Subject: benchtop micro milling machine

We are a small firm that builds laboratory machines to order, each for a single customer. Research groups keep asking us for a three-axis micro milling machine that stands on their optical bench. We expect to sell ten a year.

It should reach a working space of 30 x 30 x 30 mm with end mills down to 0.127 mm on 3 mm shanks, at 120,000 rpm. We need steps of 0.1 µm or finer, and a return to the same point, from the same side, within 1 µm. Each axis runs at 10 mm/s and pushes with 50 N. Customers also press probes straight against the work table, again with 50 N. Fixture and work weigh up to 0.3 kg and must not sink when the power goes off. The operator must be able to wind every axis by hand.

The bench has M6 holes on a 25 mm grid. Our customers' work plates fit M4 holes on a 50 mm square or M3 on a 32 mm square. Under the hood there is room for 360 mm in length, 210 mm in depth and 260 mm in height, not counting cables and hoses. One person carries the machine, so 13 kg is the limit. The laboratory is dry and held within 1 °C.

Our control cabinet and air stand are beside the bench and give 24 V, 5 V and 100 L/min of filtered air at 0.55 MPa. A broken sensor wire must stop the axis, and a 20 N tug on a cable must do no harm.

This is a premium product: accuracy comes before cost, but please use catalogue parts where they serve.

We have a lathe, a surface grinder, a small printer and a milling machine for parts up to 300 mm. Local firms do castings, sheet metal, plating, anodising, moulding, welding and circuit boards.

## Design

**What the tool and the probe ask**

1. **Load cases.** At 120,000 rpm a 0.127 mm cutter runs at π x 0.127 mm x 120,000 = 48 m/min. Its cutting force is small, so the 50 N push sizes the structure and the cut sets the accuracy. The other cases are an axis stalled against its stop, the 0.3 kg load on a vertical axis without power, and a change of 1 °C.

**Fitting 30 mm cubed under the hood**

2. **A horizontal spindle faces an upright work table.** The spindle feeds along its own axis (Z). The work moves across (X) and up and down (Y, carried on X).
   - A vertical spindle over two stacked stages would need 85 mm to the table, 35.5 mm for work and travel, and 140.5 mm for tool, spindle and fittings. That is 261 mm before the hoses bend, over the 260 mm limit.
   - With all three axes under the work, another 30 mm stage would lift the top from 230 to 260 mm and put three sets of guides in series.

3. **The tool's field lies 11 mm below the middle of the upright table.** A spindle 11 mm higher would raise its lever over the Z screw from 57 to 68 mm. A Y stage 11 mm lower would leave 0.5 mm between its table and the X table at the stop. The field still lies on the table, from 4 mm above its middle to 26 mm below, and the work plate must allow for this.

**One stage, used three times**

4. **All axes share one stage.** That makes thirty alike a year. The table is 60 x 70 mm, which holds the 50 mm square, and the stage is 30 mm high. Body and table are 6061, because X carries the upright and a whole Y stage. Tapped holes on both flanks let sensors and cable go on either side.

5. **Crossed-roller guides.** Recirculating balls would allow a longer stroke, but they enter and leave the load and add ripple. Rails of 60 mm with a 42 mm cage allow 2 x (60 - 42) = 36 mm; stop to stop needs 33 mm. A rack and pinion keeps the cages from creeping on the upright axis. X has the worst levers: a 50 N push at the tool acts 67 mm above its screw and up to 59.5 mm beside it. The outermost roller takes up to 50 x (67 + 59.5) x 18 / 2640 / cos 45° = 61 N on top of its preload, where 2640 mm² is the sum of the squared roller distances.

6. **A ground ball screw of 1 mm lead and a 0.36° five-phase stepper.** 1000 steps x 20 microsteps give 50 nm. A 2 mm lead would just reach 0.1 µm, but at the same current would double the motor's lost motion.
   - 50 N needs 50 x 1 / (2π x 0.9) = 9 mN m, plus about 5 of drag. The drivers are set to 0.24 A, which gives 32 mN m.
   - The axis then stalls at (32 - 5) x 2π x 0.9 / 1 = about 150 N, or up to 183 N on that roller. The motor's full 0.1 N m would push over 500 N and could dent the tracks.
   - The price is lost motion. With 100 rotor teeth, the drag turns the rotor asin(5/32) / 100 = 0.09°, or 0.25 µm, each way. That is 0.5 µm on reversal, for the controller to compensate.
   - Two angular-contact bearings hold the screw at the motor end. Its other end is free, which suits a short screw at 600 rpm.

7. **Ends of travel.** Optical limit sensors trip 0.7 mm past the travel, and solid stops follow at 1.5 mm. At one end the nut block meets the bearing housing, at the other a sill in the body, where 150 N on 20 mm² is 7.5 MPa. An input is pulled low only by a powered board with a clear beam, so any broken wire of the board reads as a limit and stops the axis.
   - A home sensor at mid travel would break that rule: its broken wire reads as home, and within 3 mm of the middle nothing would show it. Each axis therefore homes on the limit sensor toward its motor, Z first, which draws the tool back.
   - Homing starts only with both beams clear; an axis that stands in a limit is wound out by hand. If the beam is still dark 2 mm after the table turns back, the axis stops.

**Turning a hair-thin cutter**

8. **A bought air-bearing turbine spindle, 25 mm across, with a 3 mm collet.** An electric spindle on ball bearings would bring motor heat and bearing vibration to the cutter, and the air is already there. The turbine takes 80 L/min and the bearings 10. A slit steel holder with a 46 mm long 25 H7 bore clamps it. Its 0.67 kg rides on a horizontal axis, so steel costs the drive little.
   - For pushes over 30 N along the spindle or 13 N across it, a ground steel bar, 25 h6 x 80 mm, comes in the box and takes the spindle's place. A probe's 3 mm shank stands on the bottom of a 15 mm deep hole in its nose, and an M3 set screw keeps it in. With the bar 34 mm out of the holder, a probe that stands out 11 to 40 mm reaches the bare table.
   - The two clamp screws pull 2 x 1.2 / (0.2 x 0.004) = 3000 N. If two thirds of that went into closing the slit, the bar would still slip only at 2 x 0.15 x 1000 = 300 N.

**Keeping work and tool in line**

9. **Bed of C45, 270 x 95 mm.** The two stage centres lie 119 mm apart, which grows 1.4 µm per °C in steel and 2.7 in aluminium. The motors stand 4 mm below their stages. The X motor therefore hangs behind the bed, and Z sits on a 10 mm step that leaves 6 mm under its motor. A thermistor, screwed to the step beside Z, tells the controller the bed's temperature. Its lead joins the Z pigtail, and a reading outside 10 to 40 °C, as a broken wire gives, stops all axes.

10. **A separate base plate, 325 x 150 x 9.8 mm.** It puts the bench screws outside the bed, where a key reaches them, and a dowel brings the bed back to its place. Twice the thickness would add 3.75 kg and break the mass limit.

11. **Upright bracket of 6061 with a 14 mm wall.** At the tool's height, the push acts 44 mm above its foot. It bends 50 x 44³ / (3 x 69,000 x 13,720) = 1.5 µm.

12. **Cables and hoses.** Each stage has one 6 mm pigtail, clipped beside the motor so that a tug stops there, with an in-line connector. Two 4 mm hoses leave the spindle's rear.

**Making ten a year**

- Stage bodies, tables, nut blocks, motor brackets, sensor mounts and the upright: milled from 6061. Faces that must agree are cut in one holding. No mould or pattern pays at thirty a year.
- Bed and spindle holder: milled from C45, then ground and nickel plated.
- Base plate: too long for the mill, so laser-cut, drilled in a jig, ground and nickel plated.
- Covers, flags and cable plates: laser-cut sheet, bent where needed. Bearing caps: hard stainless sheet, because they bridge a 0.2 mm gap when clamped.
- Knobs and bearing spacers: turned. Bar: cut from bought ground steel, faced, drilled and tapped. Sensor boards: etched and soldered.
- Bought: motors, screws, bearings, guides, couplings, sensors, connectors and the spindle.

**Assembly and service**

1. Build each drive: bearings and cap into the bracket, then screw, spacer, locknut and coupling. A spanner on the screw's collar keeps the locknut's torque off the ball nut.
2. Screw the inner rails to the body, then fit drive, motor and knob.
3. Lower the table, slide in the cages, set the preload and lock the rail through two key holes underneath. Tighten the ball nut last.
4. Add sensors, cover and cable plate.
5. Bolt down the base plate, dowel the bed to it, screw on its temperature sensor and mount X. Wind its table to each end to reach the screws.
6. Square the upright before Y covers its front screws. Add Y, Z, holder and spindle.

**Check against the brief**

- Working space: met, 30 mm on each axis. The tip runs from 5.5 to 35.5 mm off the bare table, so plate and work must suit that, which the buyer has yet to confirm.
- 120,000 rpm and 3 mm shank: met by the spindle's rating, once its air pressure is right (see supplies).
- Step: met in command, 50 nm; that the table follows each one is to be tested. Return within 1 µm: to be tested at steady temperature, counted as missed over the laboratory's 1 °C. There are no encoders, and the bed alone drifts 1.4 µm per °C, so fine work needs a fresh touch-off. The bed's temperature sensor lets the controller correct this, once a factor for each axis has been measured on the machine.
- 50 N push: the axes give it at standstill, but it is missed through the spindle, whose thrust bearing carries only some 30 N and whose front bush allows some 13 N across the tool. Harder pushes and probes need the steel bar in the spindle's place, which is to be tested at 50 N; each swap costs a touch-off. Torque at 10 mm/s: to be tested.
- 50 N on the table: met for strength, with 50 x 44 / 1960 = 1.1 MPa in the upright, of 240, and √(61 x 113,000 / (π x 1.8)) = 1,100 MPa under the worst roller before preload, of 4,000, but the probe must not be held in the spindle's collet. At the tool's height the bracket gives 1.5 µm, the guides more.
- 0.3 kg without power: met by estimate. Table and load weigh 5 N and ask 0.7 mN m against about 5 of drag.
- Hand winding: met, a knob on each motor.
- Bench grid and both work plate patterns: met, 300 x 125 mm in steps of 25, M4 on 50 and M3 on 32.
- Room: met, 325 x 187 x 230 mm over the knobs. Mass: met by estimate, 11 kg.
- Supplies: met for 24 V, 5 V and air flow, 90 of 100 L/min. Air pressure is missed: 1 m of 2.5 mm bore costs the turbine 0.022 x 400 x 7.4 x 44² / 2 = 63,000 Pa, and only 50,000 are to spare. It needs a 6 mm hose and fitting.
- Broken wire: met by the circuit, as a broken wire reads as a limit or as a temperature out of range, and either stops the axis; to be tested with each wire pulled. Cable tug: plate and screws hold, as 20 N pries 20 x 24 / 2.5 = 192 N from two M2 screws that bear some 400 each; the grip of clip and connector is to be tested.
- Cost: not costed.

Weak spots:
- The spindle's thrust bearing carries only some 30 N (116 mm² x 0.5 MPa x about a half), and a stalled axis pushes 150 N. Sideways, the front bush carries some 25 N (200 mm² x 0.5 MPa x about a quarter), or 25 x 39 / 75.5 = 13 N at the tool. A crash can ruin it; how far a lower driver current for milling prevents that has to be worked out.
- If the air fails, the bearings need air while the rotor runs down. The air stand should have a non-return valve and a 10 L receiver; this is open until the buyer answers for it.
- Guides and screws have no bellows, so chips can reach the tracks. Covers must be added.
- The gap between table and motor flange closes to 2 mm at the end of travel, so hands stay clear. A stalled axis would pinch with 150 N, and the rotor runs on after its drive air is cut. The hood therefore gets a locking switch that a spring holds locked and 24 V releases. Its contact is in the stop circuit, and a safety delay relay frees it 90 s after drivers and turbine are cut, as the rotor should run down in 60; the axes then home and the tool is touched off afresh. In a power cut the switch's key release opens the hood, so that the axes can still be wound by hand; the key is used no sooner than 90 s after the cut.
- Resetting the preload means lifting the stage off its dowels.

**Next steps**

All five hold up the release. The model that follows shows neither the hood with its switch nor the bar.

1. Find the locking switch its place on the hood, and time the rotor's run-down; the delay must stay longer.
2. Pull each sensor wire in turn and see that the axis stops.
3. Try the bar at 50 N.
4. Measure the three temperature factors; until then, touch off afresh.
5. Draw the wider hose and the guide covers, settle the milling current, and ask the buyer about air stand and work plates.

design.py (build123d, millimetres) builds the pieces and their assembly, and ends with product, the parts list, where each made piece names the folder of its shop programs. Its other words: bodies: what moves as one, the first standing still; joins: how the copies of a body hold; joints: a tree, each at 0 in the pose drawn; flexible: thin and springy; stops: copies that meet at the end of a range; couples: gears, screws, belts and cables; cables: drawn only; order: each copy with the way it comes from, and how far; show: about six seconds of the product at work; stands: false if it is held, hung or bolted down; mounted: what a wall, door or bench holds; hosted: borne by the machine named in part_of; part_of: the larger machine; yearly: how many are made in a year; spec: the ratings, loads, sizes and flows of such a product; drives: what moves each axis; tools: tool points with their payload; unit: two parts of one bought reducer or screw. Part 1 of 2:

FILE: design.py
"""Benchtop three-axis micro mill: three crossed-roller stages and an air spindle on a stepped bed."""

import math
from typing import NamedTuple

from build123d import *


UP, DOWN, RIGHT, LEFT, BACK, FRONT = (0, 0, 1), (0, 0, -1), (1, 0, 0), (-1, 0, 0), (0, 1, 0), (0, -1, 0)
ON_FACE = (Align.CENTER, Align.CENTER, Align.MIN)
UNDER_FACE = (Align.CENTER, Align.CENTER, Align.MAX)
STANDING = (Align.CENTER, Align.MIN)

# Metric screws
PITCH = {1.6: 0.35, 2: 0.4, 2.5: 0.45, 3: 0.5, 4: 0.7, 5: 0.8, 6: 1, 8: 1.25}
TAP_DRILL = {2: 1.6, 2.5: 2.05, 3: 2.5, 4: 3.3, 8: 6.8}
CLEARANCE = {1.6: 1.8, 2: 2.4, 2.5: 2.9, 3: 3.4, 4: 4.5, 6: 6.6, 8: 9}
COUNTERBORE = {2.5: 5, 3: 6, 4: 8, 8: 15}
CAP_HEAD = {1.6: (3, 1.5), 2: (3.8, 1.5), 2.5: (4.5, 2), 3: (5.5, 2.5), 4: (7, 3), 6: (10, 5), 8: (13, 6)}  # across, key
PAN_HEAD = {2: (4, 1.6), 3: (5.6, 2.4)}  # across, high
DOWEL_PRESS, DOWEL_SLIP = -0.02, 0.02
EDGE = 0.4  # chamfer on milled edges and on the mouths of seats

# Base plate and bed
BASE_L, BASE_W, BASE_T, BASE_R = 325, 150, 9.8, 6  # 10 mm plate, ground on both sides
BENCH_PITCH = (300, 125)  # optical bench, M6 on a 25 grid
BED_L, BED_W, BED_T = 270, 95, 15
STEP_X, STEP_TOP = (-42, 85), 25
BED_SCREW_PITCH, BED_SCREW_SINK = (248, 72), 4
BED_DOWEL_D, BED_DOWEL_L, BED_DOWEL_PITCH = 6, 16, 240
NAMEPLATE_L, NAMEPLATE_H, NAMEPLATE_T, NAMEPLATE_R, NAMEPLATE_X = 48, 22, 0.5, 1, 21
BED_SENSOR_AT, BED_SENSOR_D, BED_SENSOR_T, BED_SENSOR_X, BED_SENSOR_Z = (68, -42), 6.5, 1, (4, 14), 2.1  # ring lug, and the sleeve behind it

# Where the stages stand, and how far each table is from mid travel
X_STAGE_AT, Y_STAGE_HEIGHT, Z_STAGE_X = (-83, 0), 63, 36
POSE = {"X": 0, "Y": -4, "Z": 14}

# A stage's own frame: x toward the motor from mid travel, z up from the mounting face
TRAVEL, LIMIT_PAST, OVERRUN = 30, 0.7, 1.5  # the limit sensors and the hard stops lie so far beyond the travel
LIMIT, HARD_STOP = TRAVEL / 2 + LIMIT_PAST, TRAVEL / 2 + OVERRUN
STAGE_W, STAGE_H, TABLE_L, AXIS_H, STAGE_CORNER = 60, 30, 70, 15, 1
MOUNT_PITCH, MOUNT_SINK, FIXTURE_PITCH = 50, 4.5, 32  # the M4 and M3 squares of 60 mm optical stages
DOWEL_D, DOWEL_L, DOWEL_DEPTH, TABLE_DOWEL_PITCH = 3, 8, 5, 20
BODY_X = (-TABLE_L / 2, 52)
DECK_H, RIDGE_H, RIDGE_END, CHANNEL_W, CHANNEL_FLOOR = 13.5, 17, 19, 22, 4.5  # shoulders and channel floor
SKIRT_Z, RELIEF_Z, ROOF_Z, PRELOAD_GAP = 14.5, 20.5, 23.5, 0.3  # underside of the table
POCKET_R = 3.2

# Crossed-roller guides, size 2, of the anti-creep kind that an upright axis needs
RAIL_L, RAIL_W, RAIL_H, RAIL_Z, GUIDE_Y, GUIDE_W = 60, 5.6, 6, 14, 18.5, 12
RAIL_PITCH, RAIL_HOLE_Y, RAIL_SINK, RAIL_SCREW_SINK = 15, 3.5, 2, 3.5
RAIL_END_Y, RAIL_END_DEPTH = 2.9, 4.5  # the end screws' heads stand over the V, and keep the cage in
ROLLER_D, ROLLERS, ROLLER_PITCH, CAGE_L, CAGE_END = 2, 10, 4, 42, 1  # the cage allows a stroke of 36
CAGE_RATIO = 0.5  # a cage rolls half as far as its table
RAIL_XS = [RAIL_PITCH * (k - 1.5) for k in range(4)]
LOCK_AT = RAIL_PITCH / 2  # so far to either side of mid travel, two screws of the adjustable rail stand over the body's key holes
GUIDE_Z, RAIL_TOP = RAIL_Z + RAIL_H / 2, RAIL_Z + RAIL_H
GUIDE_IN, GUIDE_OUT = GUIDE_Y - GUIDE_W / 2, GUIDE_Y + GUIDE_W / 2

# Ball screw and nut block; the block stops against the bearing housing, and against a sill at the other end of its channel
SCREW_D, LEAD, SCREW_X, JOURNAL_D, DRIVE_END_D, COLLAR_D = 6, 1, (-33, 42.5), 5, 4, 7.5
COLLAR_L, COLLAR_FLATS, COLLAR_FLATS_L = 6, 5.5, 4.5  # a spanner holds the screw while its locknut is tightened to 1 N m
NUT_D, NUT_L, NUT_FLANGE_W, NUT_FLANGE_T, NUT_PITCH = 11, 11, 16, 3.5, 12
NUT_BORE = 11.5  # the nut centres itself on the screw before its flange is tightened
BLOCK_X, BLOCK_W, BLOCK_Z, BLOCK_CHAMFER = (-11, 6), 21, 5, 4.5
BLOCK_SCREW_PITCH, BLOCK_SCREW_SINK = 16, 3.2
SILL_X, SILL_Z = BLOCK_X[0] - HARD_STOP, 6.5

# Motor bracket, bearings, coupling, motor and knob
HOUSING_X, HOUSING_W, HOUSING_CHAMFER, HOUSING_PLAY = BLOCK_X[1] + HARD_STOP, 24, 1, 0.1
HOUSING_TOP = 22.8  # any screw that fits the table's blind holes clears the housing in its through holes
FLANGE_T, MOTOR_W, MOTOR_L, MOTOR_CORNER, MOTOR_END_L = 5, 38, 41, 2, 8
MOTOR_PITCH, MOTOR_GRIP, PILOT_D, PILOT_DEPTH, SHAFT_D, SHAFT_FLAT = 29, 35.5, 26, 2, 5, 2
MOTOR_X = BODY_X[1] + FLANGE_T
BEARING_X, BEARING_D, BEARING_W, SHOULDER_D = 24, 13, 4, 10.5
CAP_X, CAP_T, CAP_PLAY, CAP_PCD, CAP_ANGLES = BEARING_X + 2 * BEARING_W, 2, 0.2, 17, (30, 150, 225, 315)
CAP_SCREWS = [(CAP_PCD / 2 * math.cos(math.radians(turn)), CAP_PCD / 2 * math.sin(math.radians(turn))) for turn in CAP_ANGLES]
CHAMBER_X = CAP_X - 0.2  # the bearings stand proud of their seat, so that the cap clamps them, with 0.2 N m on each screw
CHAMBER_W, CHAMBER_H, CHAMBER_Z = 20, 15.5, 6.5
SPACER_L, SPACER_BORE = 2.2, 5.1
COUPLING_X, COUPLING_D, COUPLING_L, COUPLING_HUB, KEY_HOLE_D = 37.5, 12, 14, 5, 4.2
COUPLING_SCREWS = [(x, 4, 1.8) for x in (COUPLING_HUB / 2, COUPLING_L - COUPLING_HUB / 2)]
COUPLING_SCREW_D = 1.6  # the heads stand out of the coupling, and swing under the chamber's roof
END_SCREW_Y, END_SCREW_Z, FOOT_SCREW_X, FOOT_SCREW_PITCH, BRACKET_SINK = 15.5, 9, 27, 18.5, 2.7
KNOB_D, KNOB_T, HUB_D, HUB_L, KNOB_BORE_L, KNOB_CHAMFER = 20, 7, 12, 6, 9.5, 0.6
KNOB_X = MOTOR_X + MOTOR_L + 1
LEAD_OUT_X = 35  # from the motor's face

# Sensors, on the +y side of a stage
COVER_L, COVER_H, COVER_OUT, COVER_DEPTH, COVER_Z, COVER_T = 48, 24, 14.5, 11.5, 3, 1
COVER_SCREW_PITCH = 36
NOTCH_Z, NOTCH_Y, NOTCH_D, NOTCH_W = 14.5, 38, 3.5, 2.7  # the lead leaves above the board
GROMMET_D, GROMMET_LIP, SENSOR_LEAD_D = 5.5, 0.7, 1.6
COVER_Y = STAGE_W / 2 + COVER_OUT
BAR_L, BAR_H, BAR_SCREW_PITCH, BAR_GRIP, BOSS_D, BOSS_H = 44, 7, 12, 7, 5.5, 1
BAR_HOLE_D = 2.7  # ISO 273 fine, so that the mount cannot tilt a limit sensor into the flag
BAR_Y, BAR_MID, BOARD_Z = (STAGE_W / 2, COVER_Y - COVER_T), COVER_Z + BAR_H / 2, COVER_Z + BAR_H + BOSS_H
BOARD_L, BOARD_W, BOARD_T, BOARD_Y, BOARD_HOLE_D = 44, 12.4, 1.6, 37, 2.2
BOARD_SCREW_PITCH, BOARD_SCREW_Y, SOCKET_Y, SENSOR_Y = 24, 40.2, 40.4, 34.5
SOCKET_H, SOCKET_FLOOR, PLUG_H = 4.2, 1, 5
FLAG_L, FLAG_H, FLAG_T, FLAG_Z, FLAG_PITCH = 35, 5, 0.5, 24, 28
FLAG_HOLE_D = 2.2  # flag, mount, board and sensor stray by 0.6 together, so a limit trips between 15.1 and 16.3, short of the stop
BLADE_W, BLADE_STEP_Z, BLADE_TIP_Z = 5, 18.5, 14.4
SENSOR_XS = [k * (LIMIT + BLADE_W / 2) for k in (-1, 1)]  # the two limits; an axis homes on the one toward its motor

# Cable plate, clip and in-line connectors
PLATE_X, PLATE_Z, PLATE_T, PLATE_R = (BODY_X[1], 80), (10, 28), 3, 2
PLATE_SCREWS = [(BODY_X[1] + FLANGE_T / 2, z) for z in (17, 24)]
CLIP_AT, CLIP_REACH, CLIP_W, CLIP_T, CLIP_BORE, CABLE_D = (68, AXIS_H), 8, 7, 1, 5.7, 6
SHELL_D, SHELL_L, BOOT_D, BOOT_L, BOOT_TAIL_D, BOOT_TAIL_L = 13, 12, 12, 22, 8, 3
BOOT_RIB_ZS, BOOT_RIB_W, TIE_W, TIE_T = (1.5, 4, 6.5), 1.5, 2.5, 0.8

# Upright bracket, from the middle of the X table
FOOT_X, FOOT_T, UPRIGHT_X, UPRIGHT_H, UPRIGHT_CHAMFER = (-30, 5), 8, (-20, -6), 93, 5

# Spindle holder, from the middle of its underside
HOLDER_L, HOLDER_W, HOLDER_H, HOLDER_CHAMFER, SOLE_T, HOLDER_SINK = 46, 36, 58, 5, 8, 4
LUG_W, LUG_TOP, SLIT_W, CLAMP_PITCH, CLAMP_Z, SPINDLE_H = 12, 70, 1.2, 25, 65, 42

# The 30 x 30 field lies on the upright table with its middle so far under the table's; the user's work plate centres the work there
FIELD_DROP = BED_T + Y_STAGE_HEIGHT - STEP_TOP - SPINDLE_H

# Air spindle, along x from the nose of its housing
SPINDLE_D, SPINDLE_L, SPINDLE_CAP_L, SPINDLE_OVERHANG = 25, 108, 6, 41.5
ROTOR_D, AIR_FILM, BUSH_D, BUSH_L, BUSH_XS, REAR_BORE = 10, 0.03, 16, 20, (6, 45), 19  # 008
THRUST_X, THRUST_T, DISC_D, DISC_T, TURBINE_X = 70, 3, 16, 4, 85
NOZZLES, NOZZLE_D = 12, 0.35  # together they pass 80 L/min at 0.5 MPa
GALLERY_Z, GALLERY_D, FEED_X, VENT_XS = 11, 1.5, 97, (35, 67)
RECESS_D, RECESS_OFFSET = 20.5, 0.5  # off centre, so that each recess meets one gallery only
VENT_D, VENT_Z, VENT_DEPTH = 5, 8.5, 4
PORT_Y, PORT_D, PORT_DEPTH, FITTING_L, HOSE_D = 6.5, 5, 5, 12, 4
NOSE_D, NOSE_L, COLLET_NUT_X, SHANK_D, TOOL_D, TOOL_TIP = 8, 11, (-15, -5), 3, 0.127, -20.5
NOSE_FLATS, NOSE_FLATS_X, NOSE_FLATS_L, NOSE_THREAD_X = 7, -2, 3, -4  # a thin 7 mm spanner holds the rotor against the collet nut's


class Holes(NamedTuple):
    """Like holes in one face: their mouths, the way that face looks, and how each is finished."""

    name: str
    mouths: list
    out: tuple
    drill: float
    depth: float
    through: bool = False
    tap: float = 0
    ream: float = 0
    length: float = 0
    bore: float = 0
    sink: float = 0

    def seats(self, lift=0):
        """Where a screw's head or a pin's end lies at each hole, lift above its mouth or counterbore."""
        return [facing(Vector(mouth) + Vector(self.out) * (lift - self.sink), self.out) for mouth in self.mouths]


def facing(at, out):
    return Location(Plane(at, z_dir=out))


def grid(dx, dy, z, centre=(0, 0)):
    """The corners of a rectangle; a side of 0 gives a pair."""
    return sorted({(centre[0] + i * dx / 2, centre[1] + j * dy / 2, z) for i in (-1, 1) for j in (-1, 1)})


def round_axis(x, pitch):
    """A square of four places about a stage's screw."""
    return [(x, y, AXIS_H + z) for y, z, _ in grid(pitch, pitch, 0)]


def tapped(name, mouths, out, size, length, through=False):
    depth = length if through else length + 2 * PITCH[size]
    return Holes(name, mouths, out, TAP_DRILL[size], depth, through, tap=size, length=length)


def cleared(name, mouths, out, size, depth, sink=0):
    return Holes(name, mouths, out, CLEARANCE[size], depth, True, bore=COUNTERBORE[size] if sink else 0, sink=sink)


def reamed(name, mouths, out, size, fit, length, through=False):
    return Holes(name, mouths, out, size - 0.2, length if through else length + 1, through, ream=size + fit, length=length)


def dowelled(mouths, out, size, length):
    """One dowel locates the piece; the hole over the other leaves room to square it with an indicator."""
    return reamed("locating dowel", mouths[:1], out, size, DOWEL_SLIP, length), Holes("second dowel", mouths[1:], out, CLEARANCE[size], length)


BENCH_HOLES = cleared("bench screws", grid(*BENCH_PITCH, BASE_T), UP, 6, BASE_T)
BASE_THREADS = tapped("bed screws", grid(*BED_SCREW_PITCH, BASE_T), UP, 8, BASE_T, through=True)
BASE_DOWELS = reamed("bed dowels", grid(BED_DOWEL_PITCH, 0, BASE_T), UP, BED_DOWEL_D, DOWEL_PRESS, BASE_T, through=True)

BED_HOLES = cleared("bed screws", grid(*BED_SCREW_PITCH, BED_T), UP, 8, BED_T, BED_SCREW_SINK)
BED_DOWELS = dowelled(grid(BED_DOWEL_PITCH, 0, 0), DOWN, BED_DOWEL_D, 9)
BED_SENSOR_THREAD = tapped("bed sensor", [(*BED_SENSOR_AT, STEP_TOP)], UP, 3, 5)
BED_SEATS = ((BED_T, X_STAGE_AT), (STEP_TOP, (Z_STAGE_X, 0)))
BED_THREADS = tapped("stage screws", [p for seat in BED_SEATS for p in grid(MOUNT_PITCH, MOUNT_PITCH, *seat)], UP, 4, 8.5)
BED_STAGE_DOWELS = reamed("stage dowels", grid(MOUNT_PITCH, 0, *BED_SEATS[0]) + grid(0, MOUNT_PITCH, *BED_SEATS[1]), UP, DOWEL_D, DOWEL_PRESS, DOWEL_DEPTH)

BODY_MOUNTS = cleared("stage screws", grid(MOUNT_PITCH, MOUNT_PITCH, DECK_H), UP, 4, DECK_H, MOUNT_SINK)
BODY_DOWELS = dowelled(grid(0, MOUNT_PITCH, 0), DOWN, DOWEL_D, 4)
BODY_RAIL_HOLES = cleared("rail screws", [(x, s * (GUIDE_Y - RAIL_HOLE_Y), 0) for s in (-1, 1) for x in RAIL_XS], DOWN, 3, RAIL_Z, RAIL_SCREW_SINK)
BODY_KEY_HOLES = Holes("key holes", grid(2 * RAIL_PITCH, 0, 0, (0, -GUIDE_Y - RAIL_HOLE_Y)), DOWN, CLEARANCE[4], DECK_H, through=True)
BODY_FOOT_HOLES = cleared("bracket screws", grid(0, FOOT_SCREW_PITCH, 0, (FOOT_SCREW_X, 0)), DOWN, 2.5, CHANNEL_FLOOR, BRACKET_SINK)
BODY_END_THREADS = tapped("bracket screws", grid(0, 2 * END_SCREW_Y, END_SCREW_Z, (BODY_X[1], 0)), RIGHT, 2.5, 6.5)
BODY_SIDE_THREADS = [tapped("sensor mount", grid(BAR_SCREW_PITCH, 0, BAR_MID, (0, s * STAGE_W / 2)), (0, s, 0), 2.5, 6) for s in (1, -1)]

TABLE_THREADS = tapped("M4 on 50", grid(MOUNT_PITCH, MOUNT_PITCH, STAGE_H) + grid(0, MOUNT_PITCH, STAGE_H), UP, 4, 7.1)
TABLE_ROOF_THREADS = tapped("M4 over the screw", grid(MOUNT_PITCH, 0, STAGE_H), UP, 4, STAGE_H - ROOF_Z, through=True)
TABLE_FIXTURE_THREADS = tapped("M3 on 32", grid(FIXTURE_PITCH, FIXTURE_PITCH, STAGE_H), UP, 3, 6)
TABLE_DOWELS = reamed("dowels", grid(MOUNT_PITCH, TABLE_DOWEL_PITCH, ROOF_Z), DOWN, DOWEL_D, DOWEL_SLIP, STAGE_H - ROOF_Z, through=True)
TABLE_BLOCK_HOLES = cleared("nut block", grid(0, BLOCK_SCREW_PITCH, STAGE_H), UP, 3, STAGE_H - ROOF_Z, BLOCK_SCREW_SINK)
TABLE_RAIL_THREADS = tapped("rail screws", [(x, s * (GUIDE_Y + RAIL_HOLE_Y), RAIL_TOP) for s in (-1, 1) for x in RAIL_XS], DOWN, 2, 4.7)
TABLE_PRELOAD_THREADS = tapped("preload", [(x, -STAGE_W / 2, GUIDE_Z) for x in RAIL_XS], FRONT, 2.5, STAGE_W / 2 - GUIDE_OUT - PRELOAD_GAP, through=True)
TABLE_FLAG_THREADS = [tapped("flag", grid(FLAG_PITCH, 0, FLAG_Z, (0, s * STAGE_W / 2)), (0, s, 0), 2, 4.2) for s in (1, -1)]

BLOCK_THREADS = tapped("table screws", grid(0, BLOCK_SCREW_PITCH, ROOF_Z), UP, 3, 6)
BLOCK_NUT_THREADS = tapped("ball nut", round_axis(BLOCK_X[0], NUT_PITCH), LEFT, 2, 5.2)

BRACKET_MOTOR_THREADS = tapped("motor", round_axis(MOTOR_X, MOTOR_PITCH), RIGHT, 3, FLANGE_T, through=True)
BRACKET_END_HOLES = cleared("body screws", grid(0, 2 * END_SCREW_Y, END_SCREW_Z, (MOTOR_X, 0)), RIGHT, 2.5, FLANGE_T, BRACKET_SINK)
BRACKET_CAP_THREADS = tapped("bearing cap", [(HOUSING_X, y, AXIS_H + z) for y, z in CAP_SCREWS], LEFT, 2, CHAMBER_X - HOUSING_X, through=True)
BRACKET_FOOT_THREADS = tapped("body screws", grid(0, FOOT_SCREW_PITCH, CHANNEL_FLOOR, (FOOT_SCREW_X, 0)), DOWN, 2.5, 7)
BRACKET_KEY_HOLES = Holes("coupling screws", [(COUPLING_X + x, y, HOUSING_TOP) for x, y, _ in COUPLING_SCREWS], UP, KEY_HOLE_D, 2, through=True)
BRACKET_SIDE_THREADS = [tapped("cable plate", [(x, s * MOTOR_W / 2, z) for x, z in PLATE_SCREWS], (0, s, 0), 2, 3.7) for s in (1, -1)]
CAP_HOLES = cleared("cap screws", [(*at, CAP_T) for at in CAP_SCREWS], UP, 2, CAP_T)
KNOB_THREAD = tapped("set screw", [(HUB_D / 2, 0, HUB_L / 2)], RIGHT, 3, 4, through=True)
PLATE_HOLES = cleared("bracket screws", [(*at, PLATE_T) for at in PLATE_SCREWS], UP, 2, PLATE_T)
CLIP_THREAD = tapped("cable clip", [(*CLIP_AT, PLATE_T)], UP, 3, PLATE_T, through=True)

BAR_HOLES = cleared("body screws", grid(BAR_SCREW_PITCH, 0, BAR_MID, (0, BAR_Y[1])), BACK, 2.5, BAR_Y[1] - BAR_Y[0], BAR_Y[1] - BAR_Y[0] - BAR_GRIP)._replace(drill=BAR_HOLE_D)
BAR_COVER_THREADS = tapped("cover", grid(COVER_SCREW_PITCH, 0, BAR_MID, (0, BAR_Y[1])), BACK, 2, 5)
BAR_BOARD_THREADS = tapped("board", grid(BOARD_SCREW_PITCH, 0, BOARD_Z, (0, BOARD_SCREW_Y)), UP, 2, 4.2)

UPRIGHT_FOOT_HOLES = cleared("table screws", grid(MOUNT_PITCH / 2, MOUNT_PITCH, 0, (-MOUNT_PITCH / 4, 0)), DOWN, 4, FOOT_T)
UPRIGHT_THREADS = tapped("stage screws", [(UPRIGHT_X[1], y, Y_STAGE_HEIGHT + z) for y, z, _ in grid(MOUNT_PITCH, MOUNT_PITCH, 0)], RIGHT, 4, 8.5)
UPRIGHT_DOWELS = reamed("stage dowels", grid(0, MOUNT_PITCH, Y_STAGE_HEIGHT, (UPRIGHT_X[1], 0)), RIGHT, DOWEL_D, DOWEL_PRESS, DOWEL_DEPTH)
UPRIGHT_FOOT_DOWELS = reamed("table dowels", grid(0, MOUNT_PITCH, 0, (-TABLE_DOWEL_PITCH / 2, 0)), DOWN, DOWEL_D, DOWEL_PRESS, DOWEL_DEPTH)

HOLDER_FOOT_HOLES = cleared("table screws", grid(MOUNT_PITCH / 2, MOUNT_PITCH, SOLE_T), UP, 4, SOLE_T, HOLDER_SINK)
HOLDER_DOWELS = reamed("table dowels", grid(0, TABLE_DOWEL_PITCH, 0, (-MOUNT_PITCH / 4, 0)), DOWN, DOWEL_D, DOWEL_PRESS, DOWEL_DEPTH)
HOLDER_CLAMP_HOLES = cleared("clamp screws", grid(CLAMP_PITCH, 0, CLAMP_Z, (0, -LUG_W / 2)), FRONT, 4, (LUG_W - SLIT_W) / 2)
HOLDER_CLAMP_THREADS = tapped("clamp screws", grid(CLAMP_PITCH, 0, CLAMP_Z, (0, LUG_W / 2)), BACK, 4, (LUG_W - SLIT_W) / 2, through=True)


def drill(*groups):
    """Cuts these holes into the part that is being built."""
    for holes in groups:
        with Locations(*[facing(mouth, holes.out) for mouth in holes.mouths]):
            for d, depth in ((holes.drill, holes.depth), (holes.tap or holes.ream, holes.length), (holes.bore, holes.sink)):
                if d:
                    Cylinder(d / 2, depth, align=UNDER_FACE, mode=Mode.SUBTRACT)


def seat(at, out, d, depth):
    """Cuts a bore with a lead-in chamfer into the part that is being built."""
    with Locations(facing(at, out)):
        Cylinder(d / 2, depth, align=UNDER_FACE, mode=Mode.SUBTRACT)
        Cone(d / 2, d / 2 + EDGE, EDGE, align=UNDER_FACE, mode=Mode.SUBTRACT)


def barrel(d, x0, x1, y=0, z=0, mode=Mode.ADD):
    """Adds or cuts a cylinder along x."""
    with Locations(facing((x0, y, z), RIGHT)):
        Cylinder(d / 2, x1 - x0, align=ON_FACE, mode=mode)


def bent_strip(plane, corners, thickness):
    """The section of a sheet along its middle line, with an inside radius of one thickness."""
    with BuildSketch(plane) as section:
        with BuildLine():
            FilletPolyline(*corners, radius=1.5 * thickness)
        trace(line_width=thickness)
    return section.sketch


# ---------------------------------------------------------------- made pieces


def make_base_plate():
    with BuildPart() as plate:
        with BuildSketch():
            RectangleRounded(BASE_L, BASE_W, BASE_R)
        extrude(amount=BASE_T)
        drill(BENCH_HOLES, BASE_THREADS, BASE_DOWELS)
    return plate.part


def make_bed():
    with BuildPart() as bed:
        with BuildSketch() as plan:
            Rectangle(BED_L, BED_W)
            chamfer(plan.vertices(), STAGE_CORNER)
        extrude(amount=BED_T)
        with BuildSketch(), Locations((sum(STEP_X) / 2, 0)):
            Rectangle(STEP_X[1] - STEP_X[0], BED_W)
        extrude(amount=STEP_TOP)
        drill(BED_HOLES, *BED_DOWELS, BED_THREADS, BED_STAGE_DOWELS, BED_SENSOR_THREAD)
    return bed.part


def make_nameplate():
    with BuildPart() as plate:
        with BuildSketch():
            RectangleRounded(NAMEPLATE_L, NAMEPLATE_H, NAMEPLATE_R)
        extrude(amount=NAMEPLATE_T)
    return plate.part


def make_stage_body():
    length = BODY_X[1] - BODY_X[0]
    with BuildPart() as body:
        with BuildSketch() as plan:
            with Locations((sum(BODY_X) / 2, 0)):
                Rectangle(length, STAGE_W)
            chamfer(plan.vertices(), STAGE_CORNER)
        extrude(amount=DECK_H)
        with BuildSketch(Plane.YZ.offset(BODY_X[0])):  # rail seats
            Rectangle(2 * GUIDE_Y, RAIL_Z, align=STANDING)
        extrude(amount=length)
        with BuildSketch(Plane.YZ.offset(BODY_X[0])):  # shoulders for the inner rails
            Rectangle(2 * GUIDE_IN, RIDGE_H, align=STANDING)
        extrude(amount=RIDGE_END - BODY_X[0])
        with BuildSketch(Plane.XY.offset(SILL_Z)), Locations((sum(BODY_X) / 2, 0)):  # channel for the screw
            Rectangle(length, CHANNEL_W)
        extrude(amount=RIDGE_H, mode=Mode.SUBTRACT)
        with BuildSketch(Plane.XY.offset(CHANNEL_FLOOR)):  # run of the nut block, widened to locate the motor bracket
            with Locations((SILL_X + length / 2, 0)):
                RectangleRounded(length, CHANNEL_W, POCKET_R)
            with Locations((RIDGE_END + length / 2, 0)):
                RectangleRounded(length, HOUSING_W, POCKET_R)
        extrude(amount=RIDGE_H, mode=Mode.SUBTRACT)
        drill(BODY_MOUNTS, *BODY_DOWELS, BODY_RAIL_HOLES, BODY_KEY_HOLES, BODY_FOOT_HOLES, BODY_END_THREADS, *BODY_SIDE_THREADS)
    return body.part


def make_stage_table():
    with BuildPart() as table:
        with BuildSketch(Plane.XY.offset(SKIRT_Z)) as plan:
            Rectangle(TABLE_L, STAGE_W)
            chamfer(plan.vertices(), STAGE_CORNER)
        extrude(amount=STAGE_H - SKIRT_Z)
        chamfer(table.edges().group_by(Axis.Z)[-1], EDGE)
        with BuildSketch(Plane.YZ):  # seats of the outer rails, relief over the inner ones, tunnel over the drive
            with Locations((-PRELOAD_GAP / 2, 0)):
                Rectangle(2 * GUIDE_OUT + PRELOAD_GAP, RAIL_TOP, align=STANDING)
            Rectangle(2 * GUIDE_Y, RELIEF_Z, align=STANDING)
            Rectangle(2 * GUIDE_IN, ROOF_Z, align=STANDING)
        extrude(amount=TABLE_L, both=True, mode=Mode.SUBTRACT)
        drill(TABLE_THREADS, TABLE_ROOF_THREADS, TABLE_FIXTURE_THREADS, TABLE_BLOCK_HOLES)
        drill(TABLE_RAIL_THREADS, TABLE_DOWELS, TABLE_PRELOAD_THREADS, *TABLE_FLAG_THREADS)
    return table.part


def make_nut_block():
    with BuildPart() as block:
        with BuildSketch(Plane.YZ.offset(BLOCK_X[0])) as section:
            with Locations((0, BLOCK_Z)):
                Rectangle(BLOCK_W, ROOF_Z - BLOCK_Z, align=STANDING)
            chamfer(section.vertices().group_by(Axis.Y)[0], BLOCK_CHAMFER)  # clears the round corners beside the sill
        extrude(amount=BLOCK_X[1] - BLOCK_X[0])
        seat((BLOCK_X[0], 0, AXIS_H), LEFT, NUT_BORE, BLOCK_X[1] - BLOCK_X[0])
        drill(BLOCK_THREADS, BLOCK_NUT_THREADS)
    return block.part


def make_motor_bracket():
    with BuildPart() as bracket:
        with BuildSketch(Plane.YZ.offset(BODY_X[1])) as flange:
            with Locations((0, AXIS_H)):
                Rectangle(MOTOR_W, MOTOR_W)
            chamfer(flange.vertices(), MOTOR_CORNER)
        extrude(amount=FLANGE_T)
        with BuildSketch(Plane.YZ.offset(HOUSING_X)) as housing:
            with Locations((0, CHANNEL_FLOOR)):
                Rectangle(HOUSING_W - HOUSING_PLAY, HOUSING_TOP - CHANNEL_FLOOR, align=STANDING)
            chamfer(housing.vertices().group_by(Axis.Y)[-1], HOUSING_CHAMFER)
            chamfer(housing.vertices().group_by(Axis.Y)[0], EDGE)
        extrude(amount=BODY_X[1] - HOUSING_X)
        with BuildSketch(Plane.YZ.offset(CHAMBER_X)), Locations((0, CHAMBER_Z)):  # coupling chamber
            RectangleRounded(CHAMBER_W, CHAMBER_H, POCKET_R, align=STANDING)
        extrude(amount=MOTOR_X - CHAMBER_X, mode=Mode.SUBTRACT)
        seat((MOTOR_X, 0, AXIS_H), RIGHT, PILOT_D, PILOT_DEPTH)
        seat((CHAMBER_X, 0, AXIS_H), RIGHT, BEARING_D, CHAMBER_X - BEARING_X)
        barrel(SHOULDER_D, HOUSING_X, BEARING_X, z=AXIS_H, mode=Mode.SUBTRACT)
        drill(BRACKET_MOTOR_THREADS, BRACKET_END_HOLES, BRACKET_CAP_THREADS, BRACKET_FOOT_THREADS, BRACKET_KEY_HOLES, *BRACKET_SIDE_THREADS)
    return bracket.part


def make_bearing_cap():
    with BuildPart() as cap:
        with BuildSketch():
            with Locations((0, CHAMBER_Z + CAP_PLAY - AXIS_H)):
                RectangleRounded(CHAMBER_W - 2 * CAP_PLAY, CHAMBER_H - 2 * CAP_PLAY, POCKET_R - CAP_PLAY, align=STANDING)
            Circle(SHOULDER_D / 2, mode=Mode.SUBTRACT)
        extrude(amount=CAP_T)
        drill(CAP_HOLES)
    return cap.part


def make_bearing_spacer():
    with BuildPart() as spacer:
        Cylinder(COLLAR_D / 2, SPACER_L, align=ON_FACE)
        Hole(SPACER_BORE / 2)
    return spacer.part


def make_knob():
    with BuildPart() as knob:
        with Locations((0, 0, HUB_L)):  # the rim is knurled
            Cylinder(KNOB_D / 2, KNOB_T, align=ON_FACE)
        chamfer(knob.edges().filter_by(GeomType.CIRCLE), KNOB_CHAMFER)
        Cylinder(HUB_D / 2, HUB_L, align=ON_FACE)
        chamfer(knob.edges().sort_by(Axis.Z)[0], EDGE)
        seat((0, 0, 0), DOWN, SHAFT_D, KNOB_BORE_L)
        drill(reamed("shaft", [(0, 0, 0)], DOWN, SHAFT_D, 0, KNOB_BORE_L), KNOB_THREAD)
    return knob.part


def make_sensor_mount():
    with BuildPart() as mount:
        with BuildSketch(Plane.XY.offset(COVER_Z)), Locations((0, BAR_Y[0])):
            Rectangle(BAR_L, BAR_Y[1] - BAR_Y[0], align=STANDING)
        extrude(amount=BAR_H)
        with Locations(*BAR_BOARD_THREADS.mouths):
            Cylinder(BOSS_D / 2, BOSS_H, align=UNDER_FACE)
        drill(BAR_HOLES, BAR_COVER_THREADS, BAR_BOARD_THREADS)
    return mount.part


def make_sensor_board():
    with BuildPart() as board:
        with BuildSketch():
            with Locations((0, BOARD_Y)):
                Rectangle(BOARD_L, BOARD_W)
            with Locations((0, BOARD_SCREW_Y)), GridLocations(BOARD_SCREW_PITCH, 0, 2, 1):
                Circle(BOARD_HOLE_D / 2, mode=Mode.SUBTRACT)
        extrude(amount=BOARD_T)
    return board.part


def make_sensor_flag():
    root = (STAGE_W + FLAG_T) / 2
    with BuildPart() as flag:
        with BuildSketch(Plane.XZ.offset(-root)), Locations((0, FLAG_Z)):
            Rectangle(FLAG_L, FLAG_H)
            with GridLocations(FLAG_PITCH, 0, 2, 1):
                Circle(FLAG_HOLE_D / 2, mode=Mode.SUBTRACT)
        extrude(amount=FLAG_T / 2, both=True)
        blade = [(root, FLAG_Z), (root, BLADE_STEP_Z), (SENSOR_Y, BLADE_STEP_Z), (SENSOR_Y, BLADE_TIP_Z)]
        extrude(bent_strip(Plane.YZ, blade, FLAG_T), amount=BLADE_W / 2, both=True)
    return flag.part


def make_sensor_cover():
    """The outer wall lies on z = 0, with its lower edge on y = 0."""
    mid, bend = COVER_T / 2, 2 * COVER_T
    end, top = COVER_L / 2 - mid, COVER_H - mid
    with BuildPart() as cover:
        walls = [(-end, COVER_DEPTH), (-end, mid), (end, mid), (end, COVER_DEPTH)]
        extrude(bent_strip(Plane.XZ, walls, COVER_T), amount=COVER_H - bend, dir=BACK)
        roof = [(COVER_H / 2, mid), (top, mid), (top, COVER_DEPTH)]
        extrude(bent_strip(Plane.YZ, roof, COVER_T), amount=COVER_L / 2 - bend, both=True)
        with BuildSketch(Plane.YZ), Locations((NOTCH_Z - COVER_Z, COVER_Y - NOTCH_Y)):  # the lead's grommet snaps into either end
            Circle(NOTCH_D / 2)
            Rectangle(NOTCH_W, COVER_DEPTH, align=STANDING)
        extrude(amount=COVER_L, both=True, mode=Mode.SUBTRACT)
        with Locations((0, BAR_H / 2)), GridLocations(COVER_SCREW_PITCH, 0, 2, 1):
            Hole(CLEARANCE[2] / 2)
    return cover.part


def make_cable_plate():
    with BuildPart() as plate:
        with BuildSketch():
            with Locations((sum(PLATE_X) / 2, sum(PLATE_Z) / 2)):
                RectangleRounded(PLATE_X[1] - PLATE_X[0], PLATE_Z[1] - PLATE_Z[0], PLATE_R)
        extrude(amount=PLATE_T)
        drill(PLATE_HOLES, CLIP_THREAD)
    return plate.part


def make_upright_bracket():
    with BuildPart() as bracket:
        with BuildSketch(Plane.XZ) as side:
            for (x0, x1), height in ((FOOT_X, FOOT_T), (UPRIGHT_X, UPRIGHT_H)):
                with Locations((x0, 0)):
                    Rectangle(x1 - x0, height, align=Align.MIN)
            chamfer(side.vertices().group_by(Axis.Y)[-1].sort_by(Axis.X)[0], UPRIGHT_CHAMFER)
        extrude(amount=STAGE_W / 2, both=True)
        drill(UPRIGHT_FOOT_HOLES, UPRIGHT_FOOT_DOWELS, UPRIGHT_THREADS, UPRIGHT_DOWELS)
    return bracket.part


def make_spindle_holder():
    with BuildPart() as holder:
        with BuildSketch(Plane.YZ) as end:
            Rectangle(HOLDER_W, HOLDER_H, align=STANDING)
            chamfer(end.vertices().group_by(Axis.Y)[-1], HOLDER_CHAMFER)
            Rectangle(STAGE_W, SOLE_T, align=STANDING)
            Rectangle(LUG_W, LUG_TOP, align=STANDING)
            with Locations((0, SPINDLE_H)):
                Rectangle(SLIT_W, LUG_TOP, align=STANDING, mode=Mode.SUBTRACT)
        extrude(amount=HOLDER_L / 2, both=True)
        seat((HOLDER_L / 2, 0, SPINDLE_H), RIGHT, SPINDLE_D, HOLDER_L)  # 25 H7; 1.2 N m on each clamp screw closes it on the spindle
        drill(HOLDER_FOOT_HOLES, HOLDER_DOWELS, HOLDER_CLAMP_HOLES, HOLDER_CLAMP_THREADS)
    return holder.part


# ---------------------------------------------------------------- standard parts


def make_cap_screw(d, length):
    across, key = CAP_HEAD[d]
    with BuildPart() as screw:
        Cylinder(across / 2, d, align=ON_FACE)
        chamfer(screw.edges().sort_by(Axis.Z)[-1], d / 10)
        Cylinder(d / 2, length, align=UNDER_FACE)
        with BuildSketch(Plane.XY.offset(d)):
            RegularPolygon(key / 2, 6, major_radius=False)
        extrude(amount=-0.55 * d, mode=Mode.SUBTRACT)
    return screw.part


def make_bench_screw():
    # M6x20, drawn down to the top of the bench; the 10 mm in the bench's thread are left out with the bench
    return make_cap_screw(6, BASE_T)


def make_pan_screw(d, length):
    across, high = PAN_HEAD[d]
    with BuildPart() as screw:
        Cylinder(across / 2, high, align=ON_FACE)
        fillet(screw.edges().sort_by(Axis.Z)[-1], 0.6 * high)
        Cylinder(d / 2, length, align=UNDER_FACE)
        with BuildSketch(Plane.XY.offset(high)):
            Rectangle(0.8 * d, 0.2 * d)
            Rectangle(0.2 * d, 0.8 * d)
        extrude(amount=-0.6 * high, mode=Mode.SUBTRACT)
    return screw.part


def make_set_screw(d, length):
    with BuildPart() as screw:
        Cylinder(d / 2, length, align=UNDER_FACE)
        chamfer(screw.edges().sort_by(Axis.Z)[0], 0.12 * d)
        with BuildSketch():
            RegularPolygon(d / 4, 6, major_radius=False)
        extrude(amount=-d / 2, mode=Mode.SUBTRACT)
    return screw.part


def make_dowel(d, length):
    with BuildPart() as pin:
        Cylinder(d / 2, length, align=ON_FACE)
        chamfer(pin.edges().filter_by(GeomType.CIRCLE), d / 10)
    return pin.part


def make_ring(bore, d, width):
    with BuildPart() as ring:
        Cylinder(d / 2, width, align=ON_FACE)
        Hole(bore / 2)
    return ring.part


def make_locknut():
    with BuildPart() as nut:
        with BuildSketch():
            RegularPolygon(4, 6, major_radius=False)
            Circle(JOURNAL_D / 2, mode=Mode.SUBTRACT)
        extrude(amount=2.5)
    return nut.part


# ---------------------------------------------------------------- bought units of a stage

LOCK_THREAD_X = (CAP_X + 0.5, COUPLING_X - 0.2)


def make_rail(hole_d):
    """A V-rail on the -y side of its row of rollers, which runs along x."""
    # All rails are tapped M3; the outer ones, which M2 screws pass through, are drawn at the thread's core
    with BuildPart() as rail:
        with BuildSketch(Plane.YZ):
            with Locations(((RAIL_W - GUIDE_W) / 2, 0)):
                Rectangle(RAIL_W, RAIL_H)
            Rectangle(ROLLER_D, ROLLER_D, rotation=45, mode=Mode.SUBTRACT)
        extrude(amount=RAIL_L / 2, both=True)
        with Locations(*[(x, -RAIL_HOLE_Y, RAIL_H / 2) for x in RAIL_XS]):
            CounterBoreHole(hole_d / 2, 2.2, RAIL_SINK)
        for x in (-RAIL_L / 2, RAIL_L / 2 - RAIL_END_DEPTH):
            barrel(2, x, x + RAIL_END_DEPTH, -RAIL_END_Y, mode=Mode.SUBTRACT)
    return rail.part


def make_roller_cage():
    # A pinion in the cage's middle runs on a short rack in the root of each V; they are not drawn
    with BuildPart() as cage:
        Box(CAGE_L, 0.4, RAIL_H - 1)
        with GridLocations(CAGE_L - CAGE_END, 0, 2, 1):  # end blocks, which the end screws meet
            Box(CAGE_END, ROLLER_D - 0.1, ROLLER_D - 0.1, rotation=(45, 0, 0))
        with Locations(*[Location(((k - (ROLLERS - 1) / 2) * ROLLER_PITCH, 0, 0), (45 * (-1) ** k, 0, 0)) for k in range(ROLLERS)]):
            Cylinder(ROLLER_D / 2, ROLLER_D - 0.2)
    return cage.part


def make_ball_screw():
    with BuildPart() as screw:
        barrel(SCREW_D, SCREW_X[0], BEARING_X)
        barrel(COLLAR_D, BEARING_X - COLLAR_L, BEARING_X)
        with Locations((BEARING_X - COLLAR_L + COLLAR_FLATS_L / 2, 0, 0)), GridLocations(0, COLLAR_FLATS + COLLAR_D, 1, 2):  # spanner flats
            Box(COLLAR_FLATS_L, COLLAR_D, COLLAR_D, mode=Mode.SUBTRACT)
        barrel(JOURNAL_D, BEARING_X, LOCK_THREAD_X[1])
        barrel(DRIVE_END_D, LOCK_THREAD_X[1], SCREW_X[1])
        rims = screw.edges().filter_by(GeomType.CIRCLE).sort_by(Axis.X)
        chamfer([rims[0], rims[-1]], EDGE)
    return screw.part


def make_ball_nut():
    with BuildPart() as nut:
        with BuildSketch(Plane.YZ):
            RectangleRounded(NUT_FLANGE_W, NUT_FLANGE_W, 2)
            with GridLocations(NUT_PITCH, NUT_PITCH, 2, 2):
                Circle(CLEARANCE[2] / 2, mode=Mode.SUBTRACT)
        extrude(amount=-NUT_FLANGE_T)
        barrel(NUT_D - 0.03, 0, NUT_L)
        barrel(SCREW_D + 0.1, -NUT_FLANGE_T, NUT_L, mode=Mode.SUBTRACT)
    return nut.part


def make_coupling():
    hub = COUPLING_HUB
    with BuildPart() as coupling:
        barrel(COUPLING_D, 0, COUPLING_L)
        barrel(DRIVE_END_D, 0, hub, mode=Mode.SUBTRACT)
        barrel(SHAFT_D, hub, COUPLING_L, mode=Mode.SUBTRACT)
        barrel(SHAFT_D + 0.5, hub, COUPLING_L - hub, mode=Mode.SUBTRACT)
        with Locations((hub + 0.1, 4, 0), (COUPLING_L / 2 - 0.8, 0, 4), (COUPLING_L / 2 + 0.8, 0, -4), (COUPLING_L - hub - 0.1, 4, 0)):  # flexure slits
            Box(0.4, COUPLING_D + 1, COUPLING_D + 1, mode=Mode.SUBTRACT)
        for x, y, z in COUPLING_SCREWS:  # clamp hubs
            with Locations((x, COUPLING_D / 2, 0)):
                Box(hub, COUPLING_D, 0.6, mode=Mode.SUBTRACT)
            with Locations((x, y, z)):
                Cylinder(CAP_HEAD[COUPLING_SCREW_D][0] / 2 + 0.1, COUPLING_D, align=ON_FACE, mode=Mode.SUBTRACT)
                Cylinder(CLEARANCE[COUPLING_SCREW_D] / 2, z, align=UNDER_FACE, mode=Mode.SUBTRACT)
                Cylinder(COUPLING_SCREW_D / 2, COUPLING_D, align=UNDER_FACE, mode=Mode.SUBTRACT)
    return coupling.part


def make_motor():
    with BuildPart() as motor:
        with BuildSketch(Plane.YZ, Plane.YZ.offset(MOTOR_L - MOTOR_END_L)) as ends:
            Rectangle(MOTOR_W, MOTOR_W)
            chamfer(ends.vertices(), MOTOR_CORNER)
        extrude(amount=MOTOR_END_L)
        chamfer(motor.edges().group_by(Axis.X)[-1], 1)
        with BuildSketch(Plane.YZ):  # stator pack
            RectangleRounded(MOTOR_W - 1, MOTOR_W - 1, 7)
        extrude(amount=MOTOR_L - MOTOR_END_L)
        barrel(PILOT_D - 0.03, -1.5, 0)
        with Locations((LEAD_OUT_X, MOTOR_W / 2, 0)):  # grommet of the five leads
            Box(5, 3, 9)
        barrel(20.4, MOTOR_END_L, MOTOR_L - MOTOR_END_L, mode=Mode.SUBTRACT)
        barrel(22, MOTOR_L - 0.6, MOTOR_L, mode=Mode.SUBTRACT)
        barrel(SHAFT_D + 0.1, -1.5, MOTOR_L, mode=Mode.SUBTRACT)
        with Locations(Plane.YZ.offset(MOTOR_L)), GridLocations(MOTOR_PITCH, MOTOR_PITCH, 2, 2):
            CounterBoreHole(CLEARANCE[3] / 2, COUNTERBORE[3] / 2, MOTOR_L - MOTOR_GRIP)
    return motor.part


def make_motor_rotor():
    with BuildPart() as rotor:
        barrel(SHAFT_D - 0.01, -11, MOTOR_L + 10)
        barrel(20, MOTOR_END_L + 0.1, MOTOR_L - MOTOR_END_L - 0.1)
        with Locations((MOTOR_L + 6, 0, SHAFT_FLAT)):  # flat for the knob's set screw
            Box(10, SHAFT_D, 1, align=ON_FACE, mode=Mode.SUBTRACT)
    return rotor.part


def make_photo_sensor():
    with BuildPart() as sensor:
        Box(4, 5, 4, align=ON_FACE)
        with Locations((0, 0, 1.2)):
            Box(4, 2, 4, align=ON_FACE, mode=Mode.SUBTRACT)
    return sensor.part


def make_sensor_socket():
    with BuildPart() as socket:
        Box(7, 2.9, SOCKET_H, align=ON_FACE)
        with BuildSketch(Plane.XY.offset(SOCKET_FLOOR)) as mouth:
            Rectangle(6, 2)
            chamfer(mouth.vertices().group_by(Axis.Y)[0], 0.6)
        extrude(amount=SOCKET_H, mode=Mode.SUBTRACT)
    return socket.part


def make_sensor_plug():
    with BuildPart() as plug:
        with BuildSketch() as key:  # friction lock, 0.04 tight in its socket
            Rectangle(6.04, 2.04)
            chamfer(key.vertices().group_by(Axis.Y)[0], 0.6)
        extrude(amount=PLUG_H)
    return plug.part


def make_grommet():
    with BuildPart() as grommet:
        Cylinder(GROMMET_D / 2, COVER_T + 2 * GROMMET_LIP)
        fillet(grommet.edges().filter_by(GeomType.CIRCLE), EDGE)
        Cylinder(GROMMET_D / 2, COVER_T, mode=Mode.SUBTRACT)
        Cylinder(NOTCH_D / 2, COVER_T)
        Hole(SENSOR_LEAD_D / 2)
    return grommet.part


def make_bed_sensor():
    with BuildPart() as sensor:
        with BuildSketch():
            Circle(BED_SENSOR_D / 2)
            Rectangle(BED_SENSOR_X[0] + 1, 3, align=(Align.MIN, Align.CENTER))
            Circle(CLEARANCE[3] / 2, mode=Mode.SUBTRACT)
        extrude(amount=BED_SENSOR_T)
        barrel(4, *BED_SENSOR_X, z=BED_SENSOR_Z)  # the lead leaves its far end
    return sensor.part


def make_cable_clip():
    with BuildPart() as clip:
        with BuildSketch():
            Circle(CLIP_W / 2)
            Rectangle(CLIP_REACH, CLIP_W, align=(Align.MIN, Align.CENTER))
            Circle(CLEARANCE[3] / 2, mode=Mode.SUBTRACT)
        extrude(amount=2 * CLIP_T)
        with Locations(facing((CLIP_REACH, 0, CLIP_T + CLIP_BORE / 2), BACK)):  # the loop squeezes the cable's jacket
            Cylinder(CLIP_BORE / 2 + CLIP_T, CLIP_W)
            Hole(CLIP_BORE / 2)
    return clip.part


def make_cable_jack():
    with BuildPart() as jack:
        Cylinder(SHELL_D / 2 - 1, SHELL_L, align=UNDER_FACE)
        Cylinder(SHELL_D / 2 - 0.5, 4, align=UNDER_FACE)
        with BuildSketch():  # keyed mouth
            Circle(4)
            Rectangle(4.6, 1.5, align=(Align.MIN, Align.CENTER))
        extrude(amount=-6, mode=Mode.SUBTRACT)
    return jack.part


def make_cable_plug():
    with BuildPart() as plug:
        Cylinder(SHELL_D / 2, 8, align=ON_FACE)  # push-pull sleeve; the latch inside it is not drawn
        chamfer(plug.edges().filter_by(GeomType.CIRCLE), 0.6)
        Cylinder(SHELL_D / 2 - 1, SHELL_L, align=ON_FACE)
        with BuildSketch():
            Circle(4)
            Rectangle(4.6, 1.5, align=(Align.MIN, Align.CENTER))
        extrude(amount=-6)
    return plug.part


def make_connector_boot(ribs=()):
    bore, collar, tail = CABLE_D / 2, BOOT_D / 2, BOOT_TAIL_D / 2
    with BuildPart() as boot:
        with BuildSketch(Plane.XZ):
            Polygon((bore, 0), (collar, 0), (collar, 8), (tail, BOOT_L - BOOT_TAIL_L), (tail, BOOT_L), (bore, BOOT_L), align=None)
            for z in ribs:
                with Locations((collar, z)):
                    RectangleRounded(SHELL_D - BOOT_D, BOOT_RIB_W, EDGE)
        revolve(axis=Axis.Z)
    return boot.part


def make_cable_tie():
    with BuildPart() as tie:
        with BuildSketch():
            Circle(BOOT_TAIL_D / 2 + TIE_T)
            Rectangle(BOOT_TAIL_D / 2 + TIE_W, TIE_W, align=(Align.MIN, Align.CENTER))  # head
            Circle(BOOT_TAIL_D / 2, mode=Mode.SUBTRACT)
        extrude(amount=TIE_W)
    return tie.part


# ---------------------------------------------------------------- the bought air spindle

SPINDLE_CAP_X = SPINDLE_L - SPINDLE_CAP_L
DISC_X = THRUST_X + THRUST_T
SPIGOT_X = DISC_X + DISC_T + THRUST_T
COLLET = [(-NOSE_L - 2, 3), (-NOSE_L, 3), (-NOSE_L + 6, 2.2), (2, 2.2)]  # x, radius


def make_spindle_housing():
    with BuildPart() as housing:
        with BuildSketch():
            radius = SPINDLE_D / 2 - 0.005
            Polygon((0, 0), (SPINDLE_CAP_X, 0), (SPINDLE_CAP_X, radius), (14, radius), (13, 11.5), (4, 11.5), (0, 8), align=None)
        revolve(axis=Axis.X)
        barrel(ROTOR_D + 0.4, 0, BUSH_XS[0], mode=Mode.SUBTRACT)
        barrel(BUSH_D, BUSH_XS[0], THRUST_X, mode=Mode.SUBTRACT)
        barrel(REAR_BORE, THRUST_X, SPINDLE_CAP_X, mode=Mode.SUBTRACT)
        # Two galleries are gun-drilled from the rear face. The lower, which the cap shuts, feeds the porous rings; the upper vents the rooms between them.
        feeds = [x + BUSH_L / 2 for x in BUSH_XS] + [DISC_X - THRUST_T / 2, SPIGOT_X - THRUST_T / 2, FEED_X]
        for side, recesses in ((-1, feeds), (1, [*VENT_XS, DISC_X + DISC_T / 2])):
            for x in recesses:
                barrel(RECESS_D, x - GALLERY_D / 2, x + GALLERY_D / 2, z=side * RECESS_OFFSET, mode=Mode.SUBTRACT)
            barrel(GALLERY_D, recesses[0] - 1, SPINDLE_CAP_X, z=side * GALLERY_Z, mode=Mode.SUBTRACT)
    return housing.part


def make_spindle_cap():
    with BuildPart() as cap:
        barrel(SPINDLE_D, SPINDLE_CAP_X, SPINDLE_L)
        chamfer(cap.edges().sort_by(Axis.X)[-1], 1)
        chamfer(cap.edges().sort_by(Axis.X)[0], EDGE)
        barrel(REAR_BORE, TURBINE_X + 2, SPINDLE_CAP_X)
        barrel(REAR_BORE - 4, SPIGOT_X, SPINDLE_CAP_X)  # ring gallery of the drive air
        barrel(REAR_BORE, SPIGOT_X, TURBINE_X - 2)
        barrel(ROTOR_D + 0.4, SPIGOT_X, TURBINE_X + 8, mode=Mode.SUBTRACT)
        with Locations(*[Rot(360 * k / NOZZLES, 0, 0) * Pos(TURBINE_X, 3.5, 0) for k in range(NOZZLES)]):
            Cylinder(NOZZLE_D / 2, 8, align=ON_FACE, mode=Mode.SUBTRACT)
        for side in (-1, 1):  # two ports and two exhausts
            barrel(PORT_D, SPINDLE_L - PORT_DEPTH, SPINDLE_L, side * PORT_Y, mode=Mode.SUBTRACT)
            barrel(3, TURBINE_X + 7, SPINDLE_L, 0, side * 3.5, mode=Mode.SUBTRACT)
        barrel(2.5, TURBINE_X + 1, SPINDLE_L, -PORT_Y - 1, mode=Mode.SUBTRACT)
        barrel(2.5, FEED_X - 1, SPINDLE_L, PORT_Y, mode=Mode.SUBTRACT)
        with Locations(facing((FEED_X, PORT_Y, 0), BACK)):
            Cylinder(GALLERY_D / 2, REAR_BORE / 2, align=ON_FACE, mode=Mode.SUBTRACT)
        barrel(VENT_D, SPINDLE_L - VENT_DEPTH, SPINDLE_L, z=VENT_Z, mode=Mode.SUBTRACT)  # vent of the bearings
        barrel(GALLERY_D, SPINDLE_CAP_X, SPINDLE_L - VENT_DEPTH / 2, z=GALLERY_Z, mode=Mode.SUBTRACT)
    return cap.part


def make_rear_thrust_ring():
    with BuildPart() as ring:
        barrel(REAR_BORE, DISC_X, SPIGOT_X)
        barrel(DISC_D + 0.6, DISC_X, DISC_X + DISC_T, mode=Mode.SUBTRACT)
        barrel(ROTOR_D + 0.4, DISC_X, SPIGOT_X, mode=Mode.SUBTRACT)
        with Locations((DISC_X + DISC_T / 2, 0, 0)):  # vents the rim of the disc
            Cylinder(GALLERY_D / 2, SPINDLE_D, mode=Mode.SUBTRACT)
    return ring.part


def make_spindle_rotor():
    with BuildPart() as rotor:
        barrel(ROTOR_D, 0, TURBINE_X + 4)
        barrel(NOSE_D, -NOSE_L, 0)
        with Locations((NOSE_FLATS_X, 0, 0)), GridLocations(0, NOSE_FLATS + 1, 1, 2):  # spanner flats
            Box(NOSE_FLATS_L, 1, NOSE_D, mode=Mode.SUBTRACT)
        barrel(DISC_D, DISC_X + AIR_FILM, DISC_X + DISC_T - AIR_FILM)
        with BuildSketch(Plane.YZ.offset(TURBINE_X - 2)), PolarLocations(ROTOR_D / 2, NOZZLES):  # turbine buckets
            Circle(1)
        extrude(amount=6, mode=Mode.SUBTRACT)
        with BuildSketch():
            Polygon((COLLET[0][0], 0), (12, 0), (12, COLLET[-1][1]), *COLLET[-2::-1], align=None)
        revolve(axis=Axis.X, mode=Mode.SUBTRACT)
    return rotor.part

def make_collet():
    with BuildPart() as collet:
        with BuildSketch():
            grip = SHANK_D / 2 - 0.02  # the nut drives three spring jaws into the taper
            Polygon((COLLET[0][0], grip), (COLLET[-1][0], grip), *COLLET[::-1], align=None)
        revolve(axis=Axis.X)
        with BuildSketch(Plane.YZ.offset(COLLET[0][0])), PolarLocations(2.5, 3):
            Rectangle(3, 0.3)
        extrude(amount=11, mode=Mode.SUBTRACT)
    return collet.part


def make_collet_nut():
    front, rear = COLLET_NUT_X
    with BuildPart() as nut:
        with BuildSketch():
            Polygon((front, 1.8), (rear, 1.8), (rear, 5), (rear - 1, 6), (front + 4, 6), (front, 3.5), align=None)
        revolve(axis=Axis.X)
        barrel(NOSE_D, COLLET[0][0], rear, mode=Mode.SUBTRACT)
        with Locations((rear - 3.5, 0, 0)), GridLocations(0, 13, 1, 2):  # spanner flats
            Box(4, 2, 8, mode=Mode.SUBTRACT)
    return nut.part


def make_end_mill():
    with BuildPart() as tool:
        with BuildSketch():
            Polygon((0, 0), (30, 0), (30, SHANK_D / 2), (5, SHANK_D / 2), (0.4, TOOL_D / 2), (0, TOOL_D / 2), align=None)
        revolve(axis=Axis.X)
    return tool.part


def make_air_fitting():
    with BuildPart() as fitting:
        with BuildSketch():
            RegularPolygon(4, 6, major_radius=False)
        extrude(amount=5)
        Cylinder(3.9, FITTING_L - 2.5, align=ON_FACE)
        Cylinder(3, FITTING_L, align=ON_FACE)
        Cylinder(PORT_D / 2, 3.5, align=UNDER_FACE)
        with Locations((0, 0, FITTING_L)):
            Cylinder(3.9, 1.2, align=UNDER_FACE)  # release collar
            CounterBoreHole(1.25, HOSE_D / 2, 9)
    return fitting.part


# ---------------------------------------------------------------- where everything stands

AXES = "XYZ"
HAND = {"X": 1, "Y": 1, "Z": -1}  # the side of each stage that carries its sensors and cable
CLIP_WAY = {"X": RIGHT, "Y": RIGHT, "Z": UP}
BED = Pos(0, 0, BASE_T)
UPRIGHT = BED * Pos(*X_STAGE_AT, BED_T + STAGE_H)
STAGE = {
    "X": BED * Location(Plane((*X_STAGE_AT, BED_T), BACK, UP)),
    "Y": UPRIGHT * Location(Plane((UPRIGHT_X[1], 0, Y_STAGE_HEIGHT), UP, RIGHT)),
    "Z": BED * Pos(Z_STAGE_X, 0, STEP_TOP),
}
TABLE = {a: STAGE[a] * Pos(POSE[a], 0, 0) for a in AXES}
CAGE = {a: STAGE[a] * Pos(CAGE_RATIO * POSE[a], 0, 0) for a in AXES}
SHAFT = {a: STAGE[a] * Pos(0, 0, AXIS_H) for a in AXES}
SENSING = {a: STAGE[a] * Rot(0, 0, 90 - 90 * HAND[a]) for a in AXES}
FLAG = {a: TABLE[a] * Rot(0, 0, 90 - 90 * HAND[a]) for a in AXES}
MOTOR = {a: SHAFT[a] * Pos(MOTOR_X, 0, 0) * Rot(90 - 90 * HAND[a], 0, 0) for a in AXES}
PLATE = {a: STAGE[a] * Pos(0, (HAND[a] * (MOTOR_W + PLATE_T) + PLATE_T) / 2, 0) * Rot(90, 0, 0) for a in AXES}
CLIP = {a: STAGE[a] * Location(Plane((CLIP_AT[0], HAND[a] * (MOTOR_W / 2 + PLATE_T), CLIP_AT[1]), CLIP_WAY[a], (0, HAND[a], 0))) for a in AXES}
